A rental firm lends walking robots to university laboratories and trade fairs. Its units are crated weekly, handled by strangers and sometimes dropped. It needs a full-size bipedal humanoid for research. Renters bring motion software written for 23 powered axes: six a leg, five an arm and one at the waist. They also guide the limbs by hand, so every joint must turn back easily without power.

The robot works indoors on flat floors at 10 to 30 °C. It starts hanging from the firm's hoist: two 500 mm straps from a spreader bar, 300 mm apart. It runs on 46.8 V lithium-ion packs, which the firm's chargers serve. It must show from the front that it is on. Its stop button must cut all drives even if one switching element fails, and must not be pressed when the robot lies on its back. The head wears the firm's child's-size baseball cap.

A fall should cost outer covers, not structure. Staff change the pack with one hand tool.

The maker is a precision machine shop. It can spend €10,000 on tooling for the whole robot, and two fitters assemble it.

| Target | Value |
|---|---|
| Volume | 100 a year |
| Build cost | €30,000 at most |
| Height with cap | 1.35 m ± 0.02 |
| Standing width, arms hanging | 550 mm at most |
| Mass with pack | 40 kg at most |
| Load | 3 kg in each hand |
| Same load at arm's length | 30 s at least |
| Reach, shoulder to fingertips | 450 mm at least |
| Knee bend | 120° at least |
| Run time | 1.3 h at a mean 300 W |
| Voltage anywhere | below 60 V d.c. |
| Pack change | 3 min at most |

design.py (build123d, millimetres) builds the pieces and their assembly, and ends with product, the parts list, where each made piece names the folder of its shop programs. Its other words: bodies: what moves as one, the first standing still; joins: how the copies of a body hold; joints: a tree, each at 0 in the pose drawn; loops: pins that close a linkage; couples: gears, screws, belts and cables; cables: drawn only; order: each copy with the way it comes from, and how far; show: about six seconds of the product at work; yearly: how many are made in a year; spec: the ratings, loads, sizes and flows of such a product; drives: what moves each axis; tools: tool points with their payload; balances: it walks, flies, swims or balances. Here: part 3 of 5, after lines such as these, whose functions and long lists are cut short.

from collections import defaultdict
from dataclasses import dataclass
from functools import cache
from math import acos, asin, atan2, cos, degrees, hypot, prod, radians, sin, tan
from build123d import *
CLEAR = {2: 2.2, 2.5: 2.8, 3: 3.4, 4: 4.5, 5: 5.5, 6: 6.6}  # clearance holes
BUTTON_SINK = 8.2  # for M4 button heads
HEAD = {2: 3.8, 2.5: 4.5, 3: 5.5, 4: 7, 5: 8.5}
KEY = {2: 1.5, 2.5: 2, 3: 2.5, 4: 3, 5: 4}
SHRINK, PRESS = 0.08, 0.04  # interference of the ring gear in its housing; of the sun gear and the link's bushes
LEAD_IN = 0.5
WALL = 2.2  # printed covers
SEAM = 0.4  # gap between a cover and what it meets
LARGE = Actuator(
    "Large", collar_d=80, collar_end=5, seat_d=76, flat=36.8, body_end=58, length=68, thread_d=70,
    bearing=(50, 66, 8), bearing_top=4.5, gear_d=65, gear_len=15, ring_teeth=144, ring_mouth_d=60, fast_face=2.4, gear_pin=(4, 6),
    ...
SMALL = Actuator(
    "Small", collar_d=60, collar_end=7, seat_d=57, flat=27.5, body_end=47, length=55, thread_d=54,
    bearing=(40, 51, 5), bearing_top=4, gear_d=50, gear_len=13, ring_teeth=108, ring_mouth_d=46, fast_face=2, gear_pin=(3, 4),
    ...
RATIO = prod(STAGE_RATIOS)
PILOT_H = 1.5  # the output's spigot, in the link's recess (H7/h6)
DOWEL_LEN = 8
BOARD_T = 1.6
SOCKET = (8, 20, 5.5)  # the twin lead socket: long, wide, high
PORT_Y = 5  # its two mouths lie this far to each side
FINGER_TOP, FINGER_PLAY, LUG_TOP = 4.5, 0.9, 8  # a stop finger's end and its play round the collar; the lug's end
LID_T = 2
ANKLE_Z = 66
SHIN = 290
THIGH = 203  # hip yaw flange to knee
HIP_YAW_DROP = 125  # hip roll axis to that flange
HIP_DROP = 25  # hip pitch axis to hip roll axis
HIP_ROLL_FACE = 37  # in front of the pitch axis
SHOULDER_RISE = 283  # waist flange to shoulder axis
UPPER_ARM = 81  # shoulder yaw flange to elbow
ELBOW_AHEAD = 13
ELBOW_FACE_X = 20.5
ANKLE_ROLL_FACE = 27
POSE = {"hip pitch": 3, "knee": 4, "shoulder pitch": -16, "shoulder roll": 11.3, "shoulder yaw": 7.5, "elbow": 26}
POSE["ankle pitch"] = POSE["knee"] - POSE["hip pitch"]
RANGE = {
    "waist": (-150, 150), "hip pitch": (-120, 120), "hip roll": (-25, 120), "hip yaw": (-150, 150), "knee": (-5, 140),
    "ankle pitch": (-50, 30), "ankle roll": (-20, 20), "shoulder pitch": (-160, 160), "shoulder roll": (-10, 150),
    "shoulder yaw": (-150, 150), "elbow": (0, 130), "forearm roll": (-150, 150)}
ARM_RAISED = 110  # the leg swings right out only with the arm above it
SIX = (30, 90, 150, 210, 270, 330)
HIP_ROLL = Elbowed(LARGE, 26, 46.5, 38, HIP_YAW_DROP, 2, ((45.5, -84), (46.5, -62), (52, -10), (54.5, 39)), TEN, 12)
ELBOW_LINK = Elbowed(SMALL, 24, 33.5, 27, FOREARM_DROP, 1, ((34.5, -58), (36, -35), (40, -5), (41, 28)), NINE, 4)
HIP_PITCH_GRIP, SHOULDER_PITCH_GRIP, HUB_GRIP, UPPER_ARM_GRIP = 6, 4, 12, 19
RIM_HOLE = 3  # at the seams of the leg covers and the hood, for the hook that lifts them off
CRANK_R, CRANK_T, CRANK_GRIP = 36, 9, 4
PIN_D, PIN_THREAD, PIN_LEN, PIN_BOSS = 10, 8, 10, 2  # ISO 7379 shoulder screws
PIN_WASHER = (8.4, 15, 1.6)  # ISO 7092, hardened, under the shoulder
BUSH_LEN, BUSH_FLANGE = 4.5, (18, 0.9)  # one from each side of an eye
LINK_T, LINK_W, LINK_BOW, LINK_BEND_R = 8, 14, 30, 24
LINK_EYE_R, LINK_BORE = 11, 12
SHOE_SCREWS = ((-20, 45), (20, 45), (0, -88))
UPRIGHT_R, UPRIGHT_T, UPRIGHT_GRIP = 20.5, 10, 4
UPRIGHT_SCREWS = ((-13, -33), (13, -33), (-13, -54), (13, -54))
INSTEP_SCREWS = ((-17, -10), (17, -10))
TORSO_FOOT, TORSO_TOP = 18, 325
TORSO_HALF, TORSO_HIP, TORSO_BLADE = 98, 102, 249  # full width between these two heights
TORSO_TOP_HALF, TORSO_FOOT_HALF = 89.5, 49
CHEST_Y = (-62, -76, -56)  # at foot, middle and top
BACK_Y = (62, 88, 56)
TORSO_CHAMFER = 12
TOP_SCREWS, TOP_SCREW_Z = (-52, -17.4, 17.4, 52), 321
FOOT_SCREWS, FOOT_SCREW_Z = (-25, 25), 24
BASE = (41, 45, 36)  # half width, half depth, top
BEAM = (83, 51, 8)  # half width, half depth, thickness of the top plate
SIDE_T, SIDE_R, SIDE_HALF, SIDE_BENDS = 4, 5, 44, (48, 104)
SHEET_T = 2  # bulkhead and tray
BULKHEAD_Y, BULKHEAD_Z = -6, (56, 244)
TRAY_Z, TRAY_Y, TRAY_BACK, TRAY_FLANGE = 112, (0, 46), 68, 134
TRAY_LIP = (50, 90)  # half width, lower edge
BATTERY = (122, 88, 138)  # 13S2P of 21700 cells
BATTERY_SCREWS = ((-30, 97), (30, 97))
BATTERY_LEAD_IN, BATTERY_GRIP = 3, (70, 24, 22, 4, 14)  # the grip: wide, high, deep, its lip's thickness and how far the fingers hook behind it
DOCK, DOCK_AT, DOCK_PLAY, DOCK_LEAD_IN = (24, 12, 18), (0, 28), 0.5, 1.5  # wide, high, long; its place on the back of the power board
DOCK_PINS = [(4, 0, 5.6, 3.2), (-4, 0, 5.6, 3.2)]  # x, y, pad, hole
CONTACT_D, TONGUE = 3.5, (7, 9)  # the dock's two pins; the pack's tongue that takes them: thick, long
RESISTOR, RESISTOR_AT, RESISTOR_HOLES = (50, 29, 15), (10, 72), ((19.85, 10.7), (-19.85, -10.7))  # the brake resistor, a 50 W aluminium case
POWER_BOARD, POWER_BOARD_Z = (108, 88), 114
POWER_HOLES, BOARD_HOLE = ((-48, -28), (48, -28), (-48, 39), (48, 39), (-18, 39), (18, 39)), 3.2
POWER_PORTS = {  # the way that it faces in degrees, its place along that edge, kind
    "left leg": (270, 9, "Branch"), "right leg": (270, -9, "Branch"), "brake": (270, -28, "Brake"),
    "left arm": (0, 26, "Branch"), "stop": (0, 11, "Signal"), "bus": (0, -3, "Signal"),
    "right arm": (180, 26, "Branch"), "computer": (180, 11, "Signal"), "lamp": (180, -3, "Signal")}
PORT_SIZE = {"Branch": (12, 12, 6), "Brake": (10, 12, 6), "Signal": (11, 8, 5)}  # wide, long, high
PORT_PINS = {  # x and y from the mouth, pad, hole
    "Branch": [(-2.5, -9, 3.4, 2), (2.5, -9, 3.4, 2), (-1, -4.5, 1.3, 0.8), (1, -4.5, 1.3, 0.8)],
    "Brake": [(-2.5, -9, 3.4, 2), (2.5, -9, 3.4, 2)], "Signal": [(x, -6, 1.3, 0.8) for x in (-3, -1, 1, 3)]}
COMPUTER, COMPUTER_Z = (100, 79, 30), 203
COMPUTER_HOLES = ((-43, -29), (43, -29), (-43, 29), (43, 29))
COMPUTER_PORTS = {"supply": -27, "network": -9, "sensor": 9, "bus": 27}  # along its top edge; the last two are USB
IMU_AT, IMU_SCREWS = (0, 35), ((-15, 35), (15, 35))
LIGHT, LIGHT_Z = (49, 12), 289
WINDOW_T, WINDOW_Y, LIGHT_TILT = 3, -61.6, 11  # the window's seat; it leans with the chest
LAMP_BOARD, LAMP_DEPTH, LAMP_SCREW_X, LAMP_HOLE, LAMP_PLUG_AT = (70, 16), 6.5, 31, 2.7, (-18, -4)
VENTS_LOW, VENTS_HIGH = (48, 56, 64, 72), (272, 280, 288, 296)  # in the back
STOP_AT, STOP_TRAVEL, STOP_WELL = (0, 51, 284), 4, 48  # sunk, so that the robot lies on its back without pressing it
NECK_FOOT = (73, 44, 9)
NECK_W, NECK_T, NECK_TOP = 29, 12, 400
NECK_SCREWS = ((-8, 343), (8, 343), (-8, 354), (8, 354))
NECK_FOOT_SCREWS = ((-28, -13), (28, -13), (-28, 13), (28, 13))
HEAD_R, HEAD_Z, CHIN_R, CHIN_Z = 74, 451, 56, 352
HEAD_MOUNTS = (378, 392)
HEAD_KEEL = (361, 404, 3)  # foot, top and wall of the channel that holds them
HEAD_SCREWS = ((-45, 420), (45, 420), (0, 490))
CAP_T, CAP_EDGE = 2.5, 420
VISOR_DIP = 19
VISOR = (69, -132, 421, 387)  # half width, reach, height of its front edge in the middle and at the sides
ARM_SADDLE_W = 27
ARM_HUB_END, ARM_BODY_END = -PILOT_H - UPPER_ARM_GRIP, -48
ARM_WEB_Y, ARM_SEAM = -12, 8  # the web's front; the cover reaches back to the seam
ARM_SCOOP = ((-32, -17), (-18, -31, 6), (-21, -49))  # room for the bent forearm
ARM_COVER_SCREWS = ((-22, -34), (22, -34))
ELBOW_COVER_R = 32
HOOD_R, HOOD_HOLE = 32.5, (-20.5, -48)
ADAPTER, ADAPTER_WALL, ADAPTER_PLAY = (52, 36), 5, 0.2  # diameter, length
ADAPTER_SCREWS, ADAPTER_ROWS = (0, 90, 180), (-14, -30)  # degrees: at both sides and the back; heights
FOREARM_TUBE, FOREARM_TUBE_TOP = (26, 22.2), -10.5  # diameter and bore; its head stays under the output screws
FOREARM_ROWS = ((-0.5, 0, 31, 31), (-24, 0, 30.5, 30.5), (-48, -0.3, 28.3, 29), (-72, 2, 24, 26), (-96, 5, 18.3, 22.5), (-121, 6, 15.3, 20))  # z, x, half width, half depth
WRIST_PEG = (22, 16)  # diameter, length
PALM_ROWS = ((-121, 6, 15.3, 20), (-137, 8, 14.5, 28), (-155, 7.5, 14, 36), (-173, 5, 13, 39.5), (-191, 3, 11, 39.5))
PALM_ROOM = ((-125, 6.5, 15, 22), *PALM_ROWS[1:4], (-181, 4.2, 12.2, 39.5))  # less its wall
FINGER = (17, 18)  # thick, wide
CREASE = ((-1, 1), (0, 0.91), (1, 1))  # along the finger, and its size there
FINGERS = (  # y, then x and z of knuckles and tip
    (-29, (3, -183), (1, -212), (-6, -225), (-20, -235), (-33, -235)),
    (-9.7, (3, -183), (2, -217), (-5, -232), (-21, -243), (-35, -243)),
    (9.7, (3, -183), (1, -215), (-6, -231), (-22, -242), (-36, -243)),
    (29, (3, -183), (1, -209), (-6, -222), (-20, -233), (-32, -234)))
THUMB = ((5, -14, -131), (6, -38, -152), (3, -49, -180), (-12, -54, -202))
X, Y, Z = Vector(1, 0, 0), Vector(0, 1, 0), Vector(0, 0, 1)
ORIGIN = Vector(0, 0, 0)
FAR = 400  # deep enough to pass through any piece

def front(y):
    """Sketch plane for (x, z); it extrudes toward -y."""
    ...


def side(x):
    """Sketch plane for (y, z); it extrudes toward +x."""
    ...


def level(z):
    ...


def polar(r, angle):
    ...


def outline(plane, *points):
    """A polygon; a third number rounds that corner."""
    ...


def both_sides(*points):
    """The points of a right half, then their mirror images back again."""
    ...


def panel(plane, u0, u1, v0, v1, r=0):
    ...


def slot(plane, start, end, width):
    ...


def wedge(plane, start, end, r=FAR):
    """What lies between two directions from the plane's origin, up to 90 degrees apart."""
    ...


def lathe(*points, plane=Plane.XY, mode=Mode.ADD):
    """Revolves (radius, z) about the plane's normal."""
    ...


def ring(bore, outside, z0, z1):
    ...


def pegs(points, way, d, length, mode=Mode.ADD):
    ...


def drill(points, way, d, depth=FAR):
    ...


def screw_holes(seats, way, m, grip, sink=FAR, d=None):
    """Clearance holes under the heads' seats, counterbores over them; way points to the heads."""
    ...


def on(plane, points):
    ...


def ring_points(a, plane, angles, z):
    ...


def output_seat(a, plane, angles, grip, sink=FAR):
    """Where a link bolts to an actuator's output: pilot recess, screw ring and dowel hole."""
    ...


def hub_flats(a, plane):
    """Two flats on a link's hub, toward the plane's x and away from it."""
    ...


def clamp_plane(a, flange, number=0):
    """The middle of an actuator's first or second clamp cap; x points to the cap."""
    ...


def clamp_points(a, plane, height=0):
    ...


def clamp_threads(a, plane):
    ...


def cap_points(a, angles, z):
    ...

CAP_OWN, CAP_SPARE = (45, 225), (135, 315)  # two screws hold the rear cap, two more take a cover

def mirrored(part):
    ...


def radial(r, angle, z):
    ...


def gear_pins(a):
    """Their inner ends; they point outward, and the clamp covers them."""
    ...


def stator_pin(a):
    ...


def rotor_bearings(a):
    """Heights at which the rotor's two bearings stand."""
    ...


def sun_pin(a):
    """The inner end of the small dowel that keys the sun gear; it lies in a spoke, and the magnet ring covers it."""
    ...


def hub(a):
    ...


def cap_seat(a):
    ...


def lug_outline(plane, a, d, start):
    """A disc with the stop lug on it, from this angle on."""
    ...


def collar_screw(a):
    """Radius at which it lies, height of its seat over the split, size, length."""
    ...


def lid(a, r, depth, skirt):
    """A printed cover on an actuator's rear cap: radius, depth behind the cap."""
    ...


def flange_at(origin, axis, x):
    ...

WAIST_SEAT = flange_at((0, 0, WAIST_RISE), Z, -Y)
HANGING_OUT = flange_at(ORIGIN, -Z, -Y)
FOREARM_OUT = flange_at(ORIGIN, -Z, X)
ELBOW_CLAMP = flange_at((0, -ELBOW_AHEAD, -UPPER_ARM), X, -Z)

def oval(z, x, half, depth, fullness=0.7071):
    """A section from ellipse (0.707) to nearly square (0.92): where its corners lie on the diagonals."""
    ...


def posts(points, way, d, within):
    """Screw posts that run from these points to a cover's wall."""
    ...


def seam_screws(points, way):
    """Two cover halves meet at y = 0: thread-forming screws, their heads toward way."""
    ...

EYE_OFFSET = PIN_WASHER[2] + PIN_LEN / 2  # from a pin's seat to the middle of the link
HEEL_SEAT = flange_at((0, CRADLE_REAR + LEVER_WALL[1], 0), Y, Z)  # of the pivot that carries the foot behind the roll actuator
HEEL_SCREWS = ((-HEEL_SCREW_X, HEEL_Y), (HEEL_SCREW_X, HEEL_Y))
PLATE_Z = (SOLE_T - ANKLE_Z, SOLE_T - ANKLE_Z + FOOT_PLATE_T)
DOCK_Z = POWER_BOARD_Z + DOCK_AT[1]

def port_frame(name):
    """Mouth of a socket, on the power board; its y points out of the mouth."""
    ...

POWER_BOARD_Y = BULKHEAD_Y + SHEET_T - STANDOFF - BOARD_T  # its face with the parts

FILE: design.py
@cache
def make_power_board():
    with BuildPart() as part:
        extrude(panel(level(0), -POWER_BOARD[0] / 2, POWER_BOARD[0] / 2, -POWER_BOARD[1] / 2, POWER_BOARD[1] / 2), BOARD_T)
        drill([(x, y, 0) for x, y in POWER_HOLES], Z, BOARD_HOLE)
        for name, (_, _, kind) in POWER_PORTS.items():
            for u, v, _, hole in PORT_PINS[kind]:
                drill(on(port_frame(name), [(u, v, 0)]), Z, hole)
        for x, y, _, hole in DOCK_PINS:
            drill([(DOCK_AT[0] + x, DOCK_AT[1] + y, 0)], Z, hole)
    return part.part


@cache
def make_lamp_board():
    with BuildPart() as part:
        extrude(panel(level(0), -LAMP_BOARD[0] / 2, LAMP_BOARD[0] / 2, -LAMP_BOARD[1] / 2, LAMP_BOARD[1] / 2), BOARD_T)
        drill([(i * LAMP_SCREW_X, 0, 0) for i in (-1, 1)], Z, LAMP_HOLE)
    return part.part


# ================================================================ torso covers
def torso_outline(plane, inset=0):
    return outline(plane, *both_sides(
        (TORSO_HALF - inset, TORSO_TOP - inset), (TORSO_HALF - inset, TORSO_HIP + 0.3 * inset, 20), (TORSO_FOOT_HALF - 0.6 * inset, TORSO_FOOT + 0.2 + inset, 20 - inset)))


def torso_body(crown, inset=0):
    """One half from the seam at y = 0: a face crowned from foot to top, chamfered along its sides and foot."""
    way = 1 if crown[0] > 0 else -1
    foot, middle, top = (y - way * inset for y in crown)
    with BuildPart() as part:
        extrude(torso_outline(front(0), inset), -way * 100)
        with BuildSketch(side(-FAR / 2)):
            with BuildLine():
                face = ThreePointArc((foot, TORSO_FOOT - 1), (middle, (TORSO_FOOT + TORSO_TOP) / 2), (top, TORSO_TOP + 1))
                Polyline(face @ 1, (0, TORSO_TOP + 1), (0, TORSO_FOOT - 1), face @ 0)
            make_face()
        extrude(amount=FAR, mode=Mode.INTERSECT)
        face = part.faces().filter_by(GeomType.CYLINDER).sort_by(SortBy.AREA)[-1]
        chamfer(face.edges().sort_by(Axis.Z)[:-1], TORSO_CHAMFER - 0.6 * inset)
        lean = both_sides((TORSO_TOP_HALF - inset - 0.1, TORSO_TOP + 1), (2 * TORSO_HALF - TORSO_TOP_HALF - inset, 2 * TORSO_BLADE - TORSO_TOP), (FAR, 0))
        extrude(outline(front(FAR / 2), *lean), FAR, mode=Mode.INTERSECT)
    return part.part


def cover_screws(way):
    """Seats of a torso cover's six screws."""
    return [(x, way * (BEAM[1] + 4), TOP_SCREW_Z) for x in TOP_SCREWS] + [(x, way * (BASE[1] + 6), FOOT_SCREW_Z) for x in FOOT_SCREWS]


def torso_cover(crown):
    way = 1 if crown[0] > 0 else -1
    with BuildPart() as part:
        add(torso_body(crown))
        add(torso_body(crown, WALL), mode=Mode.SUBTRACT)
        posts([(x, way * BEAM[1], TOP_SCREW_Z) for x in TOP_SCREWS] + [(x, way * BASE[1], FOOT_SCREW_Z) for x in FOOT_SCREWS], way * Y, 11, torso_body(crown, WALL / 2))
        extrude(panel(level(TORSO_TOP - BEAM[2] - 5), -BEAM[0] - SEAM, BEAM[0] + SEAM, -BEAM[1], BEAM[1]), 20, mode=Mode.SUBTRACT)
        extrude(panel(level(0), -BASE[0] - SIDE_T - SEAM, BASE[0] + SIDE_T + SEAM, -BASE[1], BASE[1]), BASE[2], mode=Mode.SUBTRACT)
        drill([(-FAR / 2, 0, SHOULDER_RISE)], X, 2 * (SMALL.clamp_r + SEAM))
        drill(cover_screws(way), -way * Y, CLEAR[4], 7)
        drill(cover_screws(way), way * Y, BUTTON_SINK)
    return part.part


def light_outline(plane, grow=0):
    reach = (LIGHT[0] - LIGHT[1]) / 2
    return slot(plane, (-reach, 0), (reach, 0), LIGHT[1] + 2 * grow)


LIGHT_PLANE = Plane((0, WINDOW_Y, LIGHT_Z), x_dir=X, z_dir=Vector(0, *polar(1, 180 - LIGHT_TILT)))
LAMP_PLANE = LIGHT_PLANE.offset(-LAMP_DEPTH)
LAMP_SOCKET = flange_at(LAMP_PLANE.from_local_coords((*LAMP_PLUG_AT, 0)), -LAMP_PLANE.z_dir, X)


@cache
def make_chest_cover():
    with BuildPart() as part:
        add(torso_cover(CHEST_Y))
        extrude(light_outline(LIGHT_PLANE.offset(-1.5), 2), 3)
        pegs(on(LAMP_PLANE, [(i * LAMP_SCREW_X, 0, BOARD_T) for i in (-1, 1)]), LIGHT_PLANE.z_dir, 6, LAMP_DEPTH - BOARD_T + 1.2)
        extrude(light_outline(LIGHT_PLANE, 0.15), 10, mode=Mode.SUBTRACT)
        extrude(light_outline(LIGHT_PLANE, -1.5), -3, mode=Mode.SUBTRACT)
        drill(on(LAMP_PLANE, [(i * LAMP_SCREW_X, 0, 0) for i in (-1, 1)]), LIGHT_PLANE.z_dir, 1.7, LAMP_DEPTH + 1.2)
    return part.part


@cache
def make_light_window():
    with BuildPart() as part:
        extrude(light_outline(level(0)), WINDOW_T)
    return part.part


@cache
def make_back_cover():
    wide, _, high = BATTERY
    with BuildPart() as part:
        add(torso_cover(BACK_Y))
        posts([Vector(STOP_AT) - 2 * Y], Y, STOP_WELL + 2 * WALL, torso_body(BACK_Y, WALL / 2))
        drill([STOP_AT], Y, STOP_WELL)
        drill([STOP_AT], -Y, 16.2, 3)
        extrude(panel(front(40), -wide / 2 - 0.6, wide / 2 + 0.6, TRAY_LIP[1] - 2, TRAY_Z + high + 0.6, 4), -FAR, mode=Mode.SUBTRACT)
        for z in VENTS_LOW:
            extrude(slot(front(50), (-30, z), (30, z), 3.5), -FAR, mode=Mode.SUBTRACT)
        for z in VENTS_HIGH:
            for i in (-1, 1):
                extrude(slot(front(54), (i * 32, z), (i * 70, z), 3.5), -FAR, mode=Mode.SUBTRACT)
    return part.part


# ================================================================ neck and head
@cache
def make_neck_foot():
    wide, deep, high = NECK_FOOT
    with BuildPart() as part:
        extrude(panel(level(TORSO_TOP), -wide / 2, wide / 2, -deep / 2, deep / 2, 4), high)
        extrude(panel(level(TORSO_TOP + high), -NECK_W / 2, NECK_W / 2, 0, NECK_T), NECK_SCREWS[-1][1] + 5 - TORSO_TOP - high)
        screw_holes([(x, y, TORSO_TOP + 4.5) for x, y in NECK_FOOT_SCREWS], Z, 4, 5)
        drill([(x, 0, z) for x, z in NECK_SCREWS], Y, 3)
    return part.part


@cache
def make_neck_post():
    with BuildPart() as part:
        extrude(panel(level(TORSO_TOP + NECK_FOOT[2]), -NECK_W / 2, NECK_W / 2, -NECK_T, 0), NECK_TOP - TORSO_TOP - NECK_FOOT[2])
        chamfer(part.faces().sort_by(Axis.Y)[0].edges().filter_by(Axis.Z), 1.5)
        screw_holes([(x, -8, z) for x, z in NECK_SCREWS], -Y, 3, 8)
        drill([(0, 0, z) for z in HEAD_MOUNTS], -Y, 4)
    return part.part


@cache
def skull(inset=0, arc=360):
    """An egg of three arcs, turned from +x through this angle; a negative inset lies outside it."""
    r, chin, rise = HEAD_R - inset, CHIN_R - inset, HEAD_Z - CHIN_Z - CHIN_R
    jaw = (rise**2 + HEAD_R**2 - CHIN_R**2) / (2 * (HEAD_R - CHIN_R)) - inset
    turn = degrees(asin(rise / (jaw - chin)))
    with BuildPart() as part:
        with BuildSketch(Plane.XZ):
            with BuildLine():
                crown = CenterArc((0, HEAD_Z), r, 0, 90)
                CenterArc((r - jaw, HEAD_Z), jaw, -turn, turn)
                Line(crown @ 1, CenterArc((0, CHIN_Z + CHIN_R), chin, -90, 90 - turn) @ 0)
            make_face()
        revolve(axis=Axis.Z, revolution_arc=arc)
    return part.part


def head_half(way):
    """The half toward way * y, with its screw posts and the notch for the neck."""
    with BuildPart() as part:
        add(skull(0, 180 * way))
        add(skull(WALL, 180 * way), mode=Mode.SUBTRACT)
        posts([(x, 0, z) for x, z in HEAD_SCREWS], way * Y, 7.5, skull(WALL / 2))
        extrude(panel(level(TORSO_TOP), -NECK_W / 2 - SEAM, NECK_W / 2 + SEAM, -NECK_T - SEAM, NECK_T + SEAM), 40, mode=Mode.SUBTRACT)
        seam_screws(HEAD_SCREWS, Y)
    return part.part


@cache
def make_face_shell():
    return head_half(-1)


@cache
def make_head_back_shell():
    """Screwed to the neck post; it carries the face."""
    mounts, (foot, top, wall), half = [Vector(0, 0, z) for z in HEAD_MOUNTS], HEAD_KEEL, NECK_W / 2 + SEAM
    with BuildPart() as part:
        extrude(outline(level(foot), *both_sides((half, 4), (half, FAR), (half + wall, FAR), (half + wall, 0))), top - foot)
        add(skull(WALL / 2), mode=Mode.INTERSECT)
        add(head_half(1))
        posts(mounts, Y, 11, skull(WALL / 2))
        screw_holes([p + 4 * Y for p in mounts], Y, 4, 4)
    return part.part


@cache
def make_baseball_cap():
    """A baseball cap: crown, button and a visor that is curved across and dips forward."""
    half, reach, middle, edge = VISOR
    slope = Plane((0, 0, middle - reach * tan(radians(VISOR_DIP))), x_dir=X, z_dir=Vector(0, *polar(1, 180 + VISOR_DIP)))
    with BuildPart() as part:
        with BuildSketch(slope):
            with BuildLine():
                for lift in (0, 3):
                    ThreePointArc((-half - 6, lift + edge - middle), (0, lift), (half + 6, lift + edge - middle))
                for i in (-1, 1):
                    Line((i * (half + 6), edge - middle), (i * (half + 6), edge - middle + 3))
            make_face()
        extrude(amount=-reach + 10)
        extrude(outline(level(TORSO_TOP), *both_sides((half, -34), (half, reach, 34))), FAR, mode=Mode.INTERSECT)
        add(skull(-CAP_T).split(Plane((0, 0, CAP_EDGE), z_dir=(0, 0.1, 1)), Keep.TOP))
        pegs([(0, 0, HEAD_Z + HEAD_R + 1)], Z, 14, CAP_T + 0.5)
        add(skull(), mode=Mode.SUBTRACT)
    return part.part


# ================================================================ arm
def arm_screws(y):
    return [(x, y, z) for x, z in ARM_COVER_SCREWS]


@cache
def make_upper_arm():
    """From the yaw output a round back and a web in front of it run down to the elbow's saddle."""
    a, r, half, z = SMALL, SMALL.clamp_r, ARM_SADDLE_W / 2, -UPPER_ARM
    with BuildPart() as part:
        pegs([(0, 0, -a.hub_len)], -Z, a.guard_d, -a.hub_len - ARM_BODY_END)
        split(bisect_by=front(ARM_SEAM), keep=Keep.BOTTOM)
        lathe((0, 0), (a.hub_d / 2 - LEAD_IN, 0), (a.hub_d / 2, -LEAD_IN), (a.hub_d / 2, ARM_HUB_END), (0, ARM_HUB_END))
        blend = (-3, -a.hub_len), (ARM_SEAM + 1, -a.hub_len), (ARM_SEAM + 1, ARM_HUB_END - 5), (ARM_SEAM, ARM_HUB_END - 5), (ARM_SEAM, ARM_HUB_END, 3.2), (-3, ARM_HUB_END)
        extrude(outline(side(-a.hub_d / 2 - 0.2), *blend), a.hub_d + 0.4)  # ties the hub to the back
        with BuildSketch(side(-half)) as web:
            with Locations((-ELBOW_AHEAD, z)):
                Circle(r)
            add(outline(Plane.XY, (ARM_WEB_Y, z), (r - ELBOW_AHEAD, z), (r - ELBOW_AHEAD, ARM_HUB_END + 2), (ARM_WEB_Y - 7.6, ARM_HUB_END + 2), (ARM_WEB_Y - 7.6, ARM_HUB_END), (ARM_WEB_Y, ARM_HUB_END, 7.2)))
            fillet(web.vertices().sort_by_distance((ARM_WEB_Y, z + r, 0))[0], 7.2)
            with Locations((0, z - r)):
                Rectangle(4 * r, 2 * r, mode=Mode.SUBTRACT)
        extrude(amount=2 * half)
        drill([(-FAR / 2, -ELBOW_AHEAD, z)], X, a.seat_d)
        hub_flats(a, FOREARM_OUT)
        output_seat(a, HANGING_OUT, SIX, UPPER_ARM_GRIP)
        for i in (-1, 1):  # room for the two screws beside the web
            extrude(slot(level(ARM_HUB_END), (i * 17.5, 0), (i * 30, 0), 14.4), -FAR, mode=Mode.SUBTRACT)
        drill([ORIGIN], -Z, 12, 32)
        extrude(panel(side(-FAR / 2), -7.5, ARM_SEAM - 0.5, ARM_BODY_END + 3, ARM_HUB_END - 3, 5.2), FAR, mode=Mode.SUBTRACT)  # the lead leaves here
        for x, h in ARM_COVER_SCREWS:  # ledges for the cover's screws
            extrude(panel(side(0.8 * x), ARM_SEAM + 4, FAR, h - 7, h + 7, 3.2), FAR if x > 0 else -FAR, mode=Mode.SUBTRACT)
        drill(arm_screws(ARM_SEAM), Y, CLEAR[3], 4)
        clamp_threads(a, ELBOW_CLAMP)
    return part.part


def arm_body(wall=0):
    """Round, and scooped in front."""
    with BuildPart() as part:
        pegs([(0, 0, -SMALL.hub_len - SEAM)], -Z, SMALL.guard_d - 2 * wall, -SMALL.hub_len - SEAM - ARM_BODY_END)
        scoop = [(y + wall, z + 0.5 * wall * (z > ARM_BODY_END), *r) for y, z, *r in ARM_SCOOP]
        extrude(outline(side(-FAR / 2), (-FAR, scoop[0][1]), *scoop, (-FAR, scoop[-1][1])), FAR, mode=Mode.SUBTRACT)
    return part.part


@cache
def make_upper_arm_cover():
    a = SMALL
    with BuildPart() as part:
        add(arm_body())
        add(arm_body(WALL), mode=Mode.SUBTRACT)
        pegs(arm_screws(ARM_SEAM), -Y, 8, 12)
        for x, z in ARM_COVER_SCREWS:
            extrude(panel(front(ARM_SEAM), x, 1.33 * x, z - 1.5, z + 1.5), 12)
        split(bisect_by=front(ARM_SEAM), keep=Keep.TOP)
        drill([(-ARM_SADDLE_W / 2 - SEAM, -ELBOW_AHEAD, -UPPER_ARM)], X, 2 * (a.clamp_r + SEAM), ARM_SADDLE_W + 2 * SEAM)
        for i in (-1, 1):  # the elbow link's plate swings past one corner, the lead passes the other
            extrude(outline(side(i * 19.5), (-24, ARM_BODY_END + 7), (-3, ARM_BODY_END + 4.5, 3), (0, ARM_BODY_END), (-24, ARM_BODY_END)), i * FAR, mode=Mode.SUBTRACT)
        drill(arm_screws(ARM_SEAM), -Y, 2.3, 11)
    return part.part


@cache
def make_elbow_cover():
    """Over the elbow actuator's rear; the lead enters at +x."""
    a = SMALL
    with BuildPart() as part:
        add(lid(a, ELBOW_COVER_R, 5, a.length - ELBOW_FACE_X - ARM_SADDLE_W / 2 - SEAM))
        extrude(panel(level(3 - a.body_end), 20, FAR, -10, 10), -11, mode=Mode.SUBTRACT)
    return part.part


@cache
def make_forearm_hood():
    """A band and a roof over the forearm actuator's rear, open toward the elbow link's plate, which lies at -x."""
    a = SMALL
    with BuildPart() as part:
        lathe(*ring(a.seat_d + 0.6, 2 * HOOD_R, -a.length - 0.4, -a.collar_end - a.clamp_w - SEAM))
        pegs([(0, 0, -a.length)], -Z, 2 * HOOD_R, 0.9)
        for t in CAP_SPARE:
            extrude(slot(level(-a.length), polar(a.cap_screw_r - 1, t), polar(HOOD_R - 3.6, t), 7), -1.6)
        extrude(panel(level(0), SEAM - ELBOW_LINK.back, FAR, -FAR, FAR), -FAR, mode=Mode.INTERSECT)
        drill(cap_points(a, CAP_SPARE, 0), -Z, CLEAR[a.cap_screw])
        drill([(HOOD_HOLE[0], -FAR / 2, HOOD_HOLE[1])], Y, RIM_HOLE)
    return part.part


def adapter_screws(r, angles=ADAPTER_SCREWS):
    return [radial(r, t, z) for t in angles for z in ADAPTER_ROWS]


@cache
def make_forearm_adapter():
    """A cup in the forearm, with the lug that stops its roll. The right one is turned round, so it is drilled on four sides."""
    d, long = ADAPTER
    with BuildPart() as part:
        lathe((0, 0), (d / 2, 0), (d / 2, LEAD_IN - long), (d / 2 - LEAD_IN, -long), (0, -long))
        extrude(lug_outline(FOREARM_OUT, SMALL, d, 0), FINGER_TOP + 1)
        drill([(0, 0, -PILOT_H - CRANK_GRIP)], -Z, d - 2 * ADAPTER_WALL)
        drill([ORIGIN], -Z, 10.5)
        output_seat(SMALL, FOREARM_OUT, SIX, CRANK_GRIP, 0)
        for hole in adapter_screws(0, range(0, 360, 90)):
            drill([hole.origin], hole.z_dir, CLEAR[3])
    return part.part


def wrist_screw():
    z, x, _, depth = FOREARM_ROWS[-1]
    return Vector(x, depth - 3, z + WRIST_PEG[1] / 2)


@cache
def make_forearm_tube():
    """The forearm's bone: its head fills the adapter's cup, its end takes the hand's peg. The right one is turned round."""
    (d, bore), top, (z, x, _, _) = FOREARM_TUBE, FOREARM_TUBE_TOP, FOREARM_ROWS[-1]
    foot = -ADAPTER[1]
    with BuildPart() as part:
        pegs([(0, 0, top)], -Z, ADAPTER[0] - 2 * ADAPTER_WALL - ADAPTER_PLAY, top - foot)
        pegs([(x, 0, foot + 2)], -Z, d, foot + 2 - z - 0.2)
        drill([(x, 0, z)], Z, bore)
        for hole in adapter_screws(0, range(0, 360, 90)):
            drill([hole.origin], hole.z_dir, 3)
        drill([(x, -FAR / 2, wrist_screw().Z)], Y, 3.2)
    return part.part


@cache
def make_left_forearm():
    (d, long), (z, x, _, _) = ADAPTER, FOREARM_ROWS[-1]
    r = (d + ADAPTER_PLAY) / 2
    with BuildPart() as part:
        loft([oval(*row) for row in FOREARM_ROWS])
        loft([oval(h, c, half - 2.8, depth - 2.8) for h, c, half, depth in FOREARM_ROWS[2:-1]], mode=Mode.SUBTRACT)
        lathe((0, 0), (d / 2 + 1, 0), (r, -1.5), (r, -long - 2), (r - 2, FOREARM_ROWS[2][0] - 1), (0, FOREARM_ROWS[2][0] - 1), mode=Mode.SUBTRACT)
        extrude(wedge(level(0), -SMALL.lug - 6, SMALL.lug + 6), -FINGER_TOP - 1 - SEAM, mode=Mode.SUBTRACT)  # for the stop lug
        drill([(x, 0, z)], Z, FOREARM_TUBE[0] + 0.3, 27)
        for seat in adapter_screws(d / 2 + 2.5):
            screw_holes([seat.origin], seat.z_dir, 3, 3)
        drill([wrist_screw()], Y, 6)
        drill([wrist_screw()], -Y, 3.2, 10)
    return part.part


def digit(joints):
    """A finger: chamfered sections, each square to the bend at its knuckle, where it is creased."""
    thick, wide = FINGER
    joints = [Vector(p) for p in joints]
    ways = [(b - a).normalized() for a, b in zip(joints, joints[1:])]
    joints.append(joints[-1] + 3 * ways[-1])
    normals = [ways[0], *[(a + b).normalized() for a, b in zip(ways, ways[1:])], ways[-1], ways[-1]]
    sizes = [1] * (len(joints) - 2) + [0.92, 0.62]
    with BuildPart() as part:
        for number, (p, n, size) in enumerate(zip(joints, normals, sizes)):
            for along, k in CREASE if 0 < number < len(joints) - 2 else ((0, size),):
                with BuildSketch(Plane(p + along * n, x_dir=Y.cross(n), z_dir=n)) as section:
                    Rectangle(thick * k, wide * k)
                    chamfer(section.vertices(), 3.6 * k)
        loft(ruled=True)
    return part.part


@cache
def make_left_hand():
    """One piece, the fingers half closed."""
    (z, x, _, _), (peg, long) = PALM_ROWS[0], WRIST_PEG
    with BuildPart() as part:
        loft([oval(*row, 0.7071 + 0.04 * k) for k, row in enumerate(PALM_ROWS)])
        for y, *knuckles in FINGERS:
            add(digit([(u, y, v) for u, v in knuckles]))
        add(digit(THUMB))
        loft([oval(h, c, half - 3, depth - 3, 0.7071 + 0.04 * k) for k, (h, c, half, depth) in enumerate(PALM_ROOM)], mode=Mode.SUBTRACT)
        pegs([(x, 0, z)], Z, peg, long)
        drill([wrist_screw()], -Y, 2.3, 24)
        drill([(x + i * 5, 0, z + long) for i in (-1, 1)], -Z, 4.5, long + 6)  # lets the powder out
    return part.part


@cache
def make_right_hand():
    return mirrored(make_left_hand())


@cache
def make_right_forearm():
    return mirrored(make_left_forearm())


# ================================================================ bought units
@cache
def make_battery():
    """A cased pack: in its back a hooked grip and the on/off button, under it a lug for two screws, in front the socket for the dock."""
    (wide, deep, high), face = BATTERY, BULKHEAD_Y + SHEET_T + 1
    back, top, (grip_w, grip_h, grip_d, lip, hook) = face + deep, TRAY_Z + high - 26, BATTERY_GRIP
    x, half, rise = DOCK_AT[0], DOCK[0] / 2 + DOCK_PLAY, DOCK[1] / 2 + DOCK_PLAY
    with BuildPart() as part:
        extrude(panel(front(back), -wide / 2, wide / 2, TRAY_Z, TRAY_Z + high, 4), deep)
        chamfer(part.faces().sort_by(Axis.Y)[-1].edges(), 2)
        chamfer(part.faces().sort_by(Axis.Y)[0].edges(), BATTERY_LEAD_IN)
        extrude(panel(front(back), -grip_w / 2, grip_w / 2, top - grip_h, top, 6), grip_d, mode=Mode.SUBTRACT)
        extrude(panel(front(back - lip), -grip_w / 2, grip_w / 2, top - grip_h, top + hook, 6), grip_d - lip, mode=Mode.SUBTRACT)
        lathe(*ring(12, 15, -2, 0), plane=flange_at((0, back, TRAY_Z + 40), Y, X), mode=Mode.SUBTRACT)
        extrude(panel(front(TRAY_BACK + 4), -wide / 2 + 4, wide / 2 - 4, TRAY_LIP[1], TRAY_Z + 1), 4)
        drill([(u, TRAY_BACK, v) for u, v in BATTERY_SCREWS], Y, CLEAR[3])
        floor, contacts = POWER_BOARD_Y + BOARD_T + DOCK[2] + 1, [(x + u, DOCK_Z) for u, *_ in DOCK_PINS]
        depths = (0, DOCK_LEAD_IN), (DOCK_LEAD_IN, 0), (floor - face, 0)
        loft([panel(front(face + y), x - half - grow, x + half + grow, DOCK_Z - rise - grow, DOCK_Z + rise + grow, 2) for y, grow in depths], ruled=True, mode=Mode.SUBTRACT)
        extrude(slot(front(floor), *contacts, TONGUE[0]), TONGUE[1])
        drill([(u, floor, v) for u, v in contacts], -Y, CONTACT_D, TONGUE[1])
    return part.part


@cache
def make_battery_dock():
    """It stands on the power board's back, reaches through the bulkhead, and enters the pack."""
    wide, high, long = DOCK
    with BuildPart() as part:
        extrude(panel(level(0), -wide / 2, wide / 2, -high / 2, high / 2, 2), long)
        chamfer(part.faces().sort_by(Axis.Z)[-1].edges(), DOCK_LEAD_IN)
        floor, r = long - TONGUE[1], CONTACT_D / 2
        extrude(slot(level(floor), *[pin[:2] for pin in DOCK_PINS], TONGUE[0] + 3 * DOCK_PLAY), TONGUE[1], mode=Mode.SUBTRACT)
        for x, y, _, _ in DOCK_PINS:
            lathe((0, floor), (r, floor), (r, long - 3.5), (r - 1, long - 1.5), (0, long - 1.5), plane=flange_at((x, y, 0), Z, X))
    return part.part


@cache
def make_brake_resistor():
    """A wirewound core in a case with two feet; its lead leaves toward -x."""
    long, wide, high = RESISTOR
    with BuildPart() as part:
        extrude(panel(level(0), -long / 2, long / 2, -wide / 2, wide / 2, 2), 2)
        extrude(panel(side(-long / 2), -high / 2, high / 2, 0, high, 1.5), long)
        drill([(x, -y, 0) for x, y in RESISTOR_HOLES], Z, CLEAR[3])
    return part.part


@cache
def make_computer():
    """Carrier board, module, finned sink and blower; its sockets face up, where their plugs have room."""
    wide, high, deep = COMPUTER
    with BuildPart() as part:
        extrude(panel(level(0), -wide / 2, wide / 2, -high / 2, high / 2, 3), BOARD_T)
        extrude(panel(level(BOARD_T), -35, 35, -33, 12), 9)
        with BuildSketch(level(BOARD_T + 9)):
            with Locations((0, -10.5)):
                with GridLocations(4.5, 0, 14, 1):
                    Rectangle(1.5, 42)
        extrude(amount=10)
        extrude(panel(level(BOARD_T + 19), -20, 20, -30.5, 9.5, 3), deep - 19 - BOARD_T)
        drill([(0, -10.5, deep)], -Z, 36, 5)
        pegs([(0, -10.5, deep - 5)], Z, 16, 4.5)
        for x in COMPUTER_PORTS.values():
            extrude(panel(level(BOARD_T), x - 7.5, x + 7.5, high / 2 - 17, high / 2), 12)
        drill([(x, y, 0) for x, y in COMPUTER_HOLES], Z, 3.2)
    return part.part


@cache
def make_inertial_sensor():
    (x, y), top = IMU_AT, BASE[2]
    with BuildPart() as part:
        extrude(panel(level(top), x - 19, x + 19, y - 8, y + 8, 3), 2)
        extrude(panel(level(top), x - 11, x + 11, y - 8, y + 8, 1.5), 11)
        drill([(u, v, top) for u, v in IMU_SCREWS], Z, CLEAR[3])
    return part.part


@cache
def socket(kind):
    """A keyed socket with its plug mated; the lead leaves toward +y."""
    wide, long, high = PORT_SIZE[kind]
    with BuildPart() as part:
        extrude(outline(front(0), (-wide / 2, 0), (wide / 2, 0), (wide / 2, high - 1.5), (wide / 2 - 1.5, high), (-wide / 2, high)), long)
        extrude(panel(front(0), 1 - wide / 2, wide / 2 - 1.5, 0.6, high - 0.8), 1, mode=Mode.SUBTRACT)
    return part.part


@cache
def make_lifting_eye():
    with BuildPart() as part:
        lathe((0, -9), (2.4, -9), (3, -8.4), (3, 0), (7, 0), (7, 2), (3, 4), (0, 4))
        with Locations(Location((0, 0, 13.5), (0, 90, 0))):
            Torus(9.5, 3.7)
    return part.part


@cache
def make_stop_button_body():
    """Emergency stop, 16 mm: collar, threaded body, contact blocks with four tabs."""
    with BuildPart() as part:
        lathe((6.7, 5), (10, 5, 1.2), (10, 0), (8, 0), (8, -9.5), (0, -9.5), (0, -4), (6.7, -4))
        extrude(panel(level(-9.5), -5.5, 5.5, -5.5, 5.5, 1), -18.5)
        with Locations((0, 0, -31)):
            with GridLocations(6, 7, 2, 2):
                Box(2.8, 0.5, 6)
    return part.part


@cache
def make_stop_button_head():
    with BuildPart() as part:
        lathe((0, 0), (6.6, 0), (6.6, 9), (15, 9, 1.5), (15, 23, 7), (0, 23))
    return part.part


@cache
def make_stop_button_nut():
    with BuildPart() as part:
        lathe(*ring(16, 20, -6, -2))
        drill([(*polar(10, t), 0) for t in range(0, 360, 30)], -Z, 2)
    return part.part


@cache
def make_pivot_screw():
    """ISO 7379 shoulder screw; the shoulder's end is at z = 0."""
    r, m, top = PIN_D / 2 - 0.015, PIN_THREAD / 2, PIN_LEN + 7
    with BuildPart() as part:
        lathe((0, -13), (m - 0.8, -13), (m, -12.2), (m, -3), (3.1, -3), (3.1, 0), (r, 0), (r, PIN_LEN), (8, PIN_LEN), (8, top - 0.5), (7.5, top), (0, top))
        with BuildSketch(level(top)):
            RegularPolygon(2.5, 6, major_radius=False)
        extrude(amount=-4.2, mode=Mode.SUBTRACT)
    return part.part


@cache
def make_link_bush():
    """Its flange bears on z = 0."""
    r, body, (d, thick) = PIN_D / 2 + 0.01, (LINK_BORE + PRESS) / 2, BUSH_FLANGE
    with BuildPart() as part:
        lathe((r, -thick), (d / 2, -thick), (d / 2, 0), (body, 0), (body, BUSH_LEN - thick - 0.6), (body - 0.2, BUSH_LEN - thick), (r, BUSH_LEN - thick))
    return part.part

@cache
def screw(kind, m, length):
    """The head bears on z = 0. Cap: ISO 4762; Button: ISO 7380; Tapping: pan head for plastics."""
    r = m / 2
    with BuildPart() as part:
        if kind == "Tapping":
            lathe((0, -length), (0.1 * m, -length), (r, 0.8 * m - length), (r, 0), (0.95 * m, 0), (0.95 * m, 0.48 * m), (0.62 * m, 0.83 * m), (0, 0.83 * m))
            with Locations((0, 0, 0.83 * m)):
                Box(1.1 * m, 0.25 * m, 0.8 * m, mode=Mode.SUBTRACT)
                Box(0.25 * m, 1.1 * m, 0.8 * m, mode=Mode.SUBTRACT)
        else:
            if kind == "Cap":
                top, key, head = m, KEY[m], ((HEAD[m] / 2, 0), (HEAD[m] / 2, 0.9 * m), (0.45 * HEAD[m], m))
            else:
                top, key, head = 0.55 * m, KEY[m] - 0.5, ((0.95 * m, 0), (0.95 * m, 0.1 * m), (0.72 * m, 0.38 * m), (0.42 * m, 0.55 * m))
            lathe((0, -length), (0.77 * r, -length), (r, 0.12 * m - length), (r, 0), *head, (0, top))
            with BuildSketch(level(top)):
                RegularPolygon(key / 2, 6, major_radius=False)
            extrude(amount=-0.55 * top, mode=Mode.SUBTRACT)
    return part.part


@cache
def make_clinch_nut():
    with BuildPart() as part:
        lathe((1.5, -0.9), (2.1, -0.9), (2.1, 0), (3.15, 0), (3.15, 1.5), (1.5, 1.5))
    return part.part


@cache
def dowel(d, length):
    r = (d + 0.01) / 2  # m6
    with BuildPart() as part:
        lathe((0, 0), (0.4 * d, 0), (r, 0.1 * d), (r, length - 0.1 * d), (0.4 * d, length), (0, length))
    return part.part


# ================================================================ putting it together
PLACES = defaultdict(list)  # piece: where its copies stand
BODIES = defaultdict(list)
JOINS, JOINTS, COUPLES, LOOPS, DRIVES, CABLES, TOOLS = [], [], [], [], [], [], []


def numbers(vector):
    return [round(v, 4) for v in vector]


@dataclass(frozen=True)
class Link:
    """A frame on one moving body. On the right (hand = -1) all that is given in it is mirrored."""

    body: str
    frame: Location
    hand: int = 1

    def way(self, v):
        v = Vector(v)
        return (self.frame * Pos(self.hand * v.X, v.Y, v.Z)).position - self.frame.position

    def point(self, p):
        return self.frame.position + self.way(p)

    def plane(self, plane):
        return Plane(self.point(plane.origin), x_dir=self.way(plane.x_dir), z_dir=self.way(plane.z_dir))

    def next(self, body, shift=ORIGIN, axis=X, angle=0):
        """The frame of another body: shifted, then turned."""
        shift, axis = Vector(shift), Vector(axis)
        turn = Location((0, 0, 0), (axis.X, self.hand * axis.Y, self.hand * axis.Z), angle)
        return Link(body, self.frame * Pos(self.hand * shift.X, shift.Y, shift.Z) * turn, self.hand)

    def put(self, piece, place=Location()):
        PLACES[piece].append(self.frame * place)
        BODIES[self.body].append(name := f"{piece}-{len(PLACES[piece])}")
        return name

    def put_at(self, piece, plane):
        return Link(self.body, self.plane(plane).location).put(piece)

    def turned(self, about):
        """A piece that serves both sides is turned over about this axis for the right one."""
        return Location((0, 0, 0), about, 0 if self.hand > 0 else 180)

    def step(self, names, way, travel):
        return {"put": [names] if isinstance(names, str) else list(names), "from": numbers(self.way(way)), "travel": travel}

    def fit(self, piece, way, travel, place=Location()):
        return self.step(self.put(piece, place), way, travel)

    def screws(self, m, length, seats, way, kind="Cap"):
        """Screws whose heads bear on these points and face this way."""
        piece = f"Tapping screw {m}x{length}" if kind == "Tapping" else f"{kind} screw M{m:g}x{length}"
        return self.step([self.put_at(piece, Plane(Vector(p), z_dir=way)) for p in seats], way, length + 2)

    def side_name(self, name):
        return f"{'left' if self.hand > 0 else 'right'} {name}"

    def handed(self, piece):
        return self.side_name(piece).capitalize()

    def through(self, p, way=None):
        return [self.body, numbers(self.point(p))] + ([numbers(self.way(Vector(way).normalized()))] if way else [])


def first(step):
    return step["put"][0]


def hinge(name, fixed, moving, at, axis, span=None):
    JOINTS.append({"name": name, "type": "hinge", "on": fixed, "moves": moving, "at": numbers(at), "axis": numbers(axis), **({"range": span} if span else {})})


def bend_r(d):
    return 3.2 * d


def posed_range(kind):
    return [limit - POSE.get(kind, 0) for limit in RANGE[kind]]


class Drive:
    """One actuator between two links: its parts, its joint, and the steps that build it aside.

    seat is its flange plane in the fixed link, out the same plane in the moving one; its sockets face slot.
    The joint counts about axis, which is given in the moving link."""

    def __init__(self, kind, a, fixed, seat, slot, moving, out, axis):
        self.a, self.fixed, self.seat, self.moving, self.out = a, fixed, seat, moving, out
        self.name = name = kind if kind == "waist" else fixed.side_name(kind)
        self.slot_plane = flange_at(seat.origin, seat.z_dir, slot)
        self.rear = case = Link(fixed.body, fixed.plane(self.slot_plane).location)
        self.output = output = Link(moving.body, moving.plane(out).location)
        rotor = Link(f"{name} rotor", output.frame)
        size, reach = a.name, a.length
        self.housing = case.put(f"{size} housing")
        coils, gear, outer = case.put(f"{size} stator"), case.put(f"{size} ring gear"), case.put(f"{size} output bearing outer ring")
        lock, lip = case.put(f"{size} bearing ring"), case.put(f"{size} seal")
        self.flange, inner, planets = output.put(f"{size} flange"), output.put(f"{size} output bearing inner ring"), output.put(f"{size} planet carrier")
        bolt, target = output.put(f"{size} hollow bolt"), output.put(f"{size} output magnet")
        pin = output.put(f"{size} dowel", Pos(*polar(a.circle / 2, a.dowel_angle), PILOT_H + 2 - DOWEL_LEN))
        sleeve, keys = output.put(f"{size} lead liner"), [case.put(f"{size} gear pin", key.location) for key in (stator_pin(a), *gear_pins(a))]
        core, magnets, pinion, track = (rotor.put(f"{size} {piece}") for piece in ("rotor hub", "magnet ring", "sun gear", "rotor encoder ring"))
        sun_key = rotor.put("Small dowel", sun_pin(a).location)
        balls = [(output.put(f"{size} rotor bearing inner ring", Pos(0, 0, z)), rotor.put(f"{size} rotor bearing outer ring", Pos(0, 0, z))) for z in rotor_bearings(a)]
        board = case.put(f"{size} driver board", Pos(0, 0, -a.body_end) * Rot(180, 0, 0))
        plugs = case.put("Lead socket", Pos(-a.socket_r, 0, -a.body_end - BOARD_T) * Rot(180, 0, 0))
        cap, pad = case.put(f"{size} rear cap"), case.put(f"{size} heat pad")
        JOINS.extend([
            [planets, self.flange, "press"], [pad, cap, "glue"], [coils, self.housing, "glue"], [gear, self.housing, "press"], [lip, lock, "press"], [pin, self.flange, "press"],  # the ring gear is shrunk in
            [magnets, core, "glue"], [pinion, core, "press"], [sun_key, core, "press"], [track, core, "glue"], [target, bolt, "glue"],
            [sleeve, bolt, "glue"], *[[key, self.housing, "press"] for key in keys],
            [board, coils, "solder"], [plugs, board, "solder"],
            *[list(join) for pair in balls for join in zip(pair, (bolt, core), ("glue", "press"))]])
        self.group = {"group": name, "steps": [
            {"group": f"{name} rotor", "steps": [
                {"put": [core]}, case.step(balls[0], Z, 15), case.step(balls[1], -Z, 10), rotor.step(sun_key, sun_pin(a).z_dir, 15),
                case.step(pinion, Z, 10), case.step(magnets, -Z, 30), case.step(track, -Z, 5)]},
            {"group": f"{name} output", "steps": [
                {"put": [self.flange]}, case.step(pin, Z, 10), case.step((inner, outer), -Z, 12), case.step(planets, -Z, 15), case.step(bolt, Z, reach),
                case.step(f"@{name} rotor", -Z, 40), case.step(target, -Z, 5), case.step(sleeve, Z, reach)]},
            {"group": f"{name} ring", "steps": [{"put": [lock]}, case.step(lip, Z, 6)]},
            {"put": [self.housing]}, case.step(keys[0], stator_pin(a).z_dir, 8), case.step(coils, Z, reach),
            *[case.step(key, place.z_dir, 8) for key, place in zip(keys[1:], gear_pins(a))], case.step(gear, Z, 30),
            case.step(f"@{name} output", Z, reach), case.step(f"@{name} ring", Z, 8),
            {"group": f"{name} board", "steps": [{"put": [board]}, case.step(plugs, -Z, 5)]},
            case.step(f"@{name} board", -Z, 8), {"group": f"{name} cap", "steps": [{"put": [cap]}, case.step(pad, Z, 8)]}, case.step(f"@{name} cap", -Z, 12),
            case.screws(a.cap_screw, 8, cap_points(a, CAP_OWN, cap_seat(a)), -Z)]}
        turn = moving.way(axis) * moving.hand
        hinge(name, fixed.body, moving.body, output.frame.position, turn, posed_range(kind))
        if kind == "hip roll":
            JOINTS[-1]["after"] = {fixed.side_name("shoulder roll"): ARM_RAISED}
        hinge(f"{name} rotor", fixed.body, rotor.body, output.frame.position, turn)
        COUPLES.append({"follows": f"{name} rotor", "drive": name, "ratio": RATIO, "between": [pinion, planets], "unit": True})
        DRIVES.append({"joint": name, "by": [coils, magnets], "rated": a.rated, "peak": a.peak, "speed": a.speed})

    def lay_in(self):
        return [self.group, self.fixed.step(f"@{self.name}", self.seat.x_dir, self.a.collar_d)]

    def clamp(self, saddle, caps=1, plane=None, front_cap=None):
        """Lays it into a saddle and screws the caps down on it; the one nearest the output may carry a stop."""
        a, link, steps = self.a, self.fixed, self.lay_in()
        JOINS.append([saddle, self.housing, "clamp"])
        if plane:  # a clamp in the middle of its link is the same on both sides
            link = Link(link.body, link.frame)
        for k in range(caps):
            middle = plane or clamp_plane(a, self.seat, k)
            cap = link.put_at(front_cap if front_cap and not k else f"{a.name} clamp cap", middle)
            JOINS.append([cap, self.housing, "clamp"])
            steps += [link.step(cap, middle.x_dir, a.clamp_r), link.screws(a.screw, a.clamp_screw_len, clamp_points(a, middle, a.clamp_ear), middle.x_dir)]
        return steps

    def bolt_on(self, piece, angles, grip, place=Location()):
        """Sets the driven link on the output; gives its name and the steps."""
        a, name = self.a, self.moving.put(piece, place)
        return name, [
            self.moving.step(name, self.out.z_dir, 60),
            self.moving.screws(a.screw, grip + 2 * a.screw, ring_points(a, self.out, angles, PILOT_H + grip), self.out.z_dir)]

    def collar(self, hub, split):
        """Two halves round the link's hub; they part along split, and the lug lies opposite the clamp cap."""
        (r, seat, m, length), steps = collar_screw(self.a), []
        halves = [Link(self.moving.body, self.moving.plane(flange_at(self.out.origin, self.out.z_dir, i * split)).location) for i in (1, -1)]
        for half in halves:
            lug = half.way(Y).dot(self.fixed.way(self.seat.x_dir)) > 0
            steps.append(half.fit(f"{self.a.name} {'stop ' * lug}collar half", X, self.a.guard_d / 2))
            JOINS.append([first(steps[-1]), hub, "clamp"])
        return steps + [half.screws(m, length, [(seat, r, (self.a.hub_len + 0.5) / 2)], X) for half in halves]

    def cover(self, piece):
        a = self.a
        return [self.rear.fit(piece, -Z, 30), self.rear.screws(a.cap_screw, 16 if a is LARGE else 14, cap_points(a, CAP_SPARE, -a.length - LID_T), -Z)]

    def lead_z(self):
        return -self.a.body_end - BOARD_T - SOCKET[2] / 2 - 0.2

    def lead_out(self):
        """From the second socket round into the hollow bolt and up to the output."""
        a, mouth = self.a, Vector(-self.a.socket_r, -PORT_Y, self.lead_z())
        way, r = Vector(a.socket_r, PORT_Y, 0).normalized(), bend_r(a.lead_d)
        turn = mouth + (hypot(a.socket_r, PORT_Y) + (a.tube_bore - a.lead_d) / 2 - 0.6 - r) * way
        return [self.rear.through(mouth, way), self.rear.through(turn, way), self.rear.through(turn + r * (way + Z), Z)]

    def lead_in(self):
        """The end of a lead: the first socket."""
        return [self.rear.through((-self.a.socket_r, PORT_Y, self.lead_z()), -X)]


HIP_Z = ANKLE_Z + SHIN * cos(radians(POSE["ankle pitch"])) + (THIGH + HIP_YAW_DROP + HIP_DROP) * cos(radians(POSE["hip pitch"])) - (HIP_ROLL_FACE - HIP_ROLL.back) * sin(radians(POSE["hip pitch"]))
PELVIS = Link("pelvis", Pos(0, 0, HIP_Z))
TORSO = PELVIS.next("torso", WAIST_SEAT.origin)


def bushed(link, piece, eyes):
    """The steps that press two flanged bushes into each eye of a piece; an eye is the plane through its middle."""
    steps = []
    for eye in eyes:
        for i in (1, -1):
            steps.append(link.step(link.put_at("Link bush", Plane(eye.origin + i * LINK_T / 2 * eye.z_dir, z_dir=-i * eye.z_dir)), i * eye.z_dir, 12))
            JOINS.append([first(steps[-1]), piece, "press"])
    return [{"put": [piece]}, *steps]


def pivot(link, seat):
    """Two steps: the washer on this seat, and the shoulder screw on the washer."""
    return link.step(link.put_at("Pivot washer", seat), seat.z_dir, 3), link.step(link.put_at("Pivot screw", seat.offset(PIN_WASHER[2])), seat.z_dir, 26)


def build_foot(cradle, foot, roll):
    """Gives the steps that put both uprights, plate and shoe on the roll actuator and its cradle."""
    _, steps = roll.bolt_on("Foot upright", SIX, UPRIGHT_GRIP)
    plate, sole = foot.put("Foot plate"), foot.put("Sole")
    JOINS.append([sole, plate, "glue"])
    face, (washer, pin) = -ANKLE_ROLL_FACE - UPRIGHT_T, pivot(cradle, HEEL_SEAT)
    return steps + [
        foot.fit("Instep cover", -Y, 40), foot.screws(3, 8, [(x, face - 3, z) for x, z in INSTEP_SCREWS], -Y, "Button"),
        {"group": foot.side_name("heel"), "steps": bushed(foot, foot.put("Heel upright"), [HEEL_SEAT.offset(EYE_OFFSET)])},
        washer, foot.step("@" + foot.side_name("heel"), -Z, 30), pin,
        {"group": foot.side_name("shoe"), "steps": [
            {"put": [plate]}, foot.fit("Shoe upper", Z, 20), foot.screws(3, 10, [(x, y, PLATE_Z[1] + 4) for x, y in SHOE_SCREWS], Z)]},
        foot.step("@" + foot.side_name("shoe"), -Z, 30), foot.screws(4, 12, [(x, y, PLATE_Z[0] + 4.5) for x, y in UPRIGHT_SCREWS + HEEL_SCREWS], -Z),
        foot.step(sole, -Z, 25)]


def seam_step(link, points, way):
    return link.screws(2.2, 9.5, [Vector(x, 0, z) + 3 * way for x, z in points], way, "Tapping")
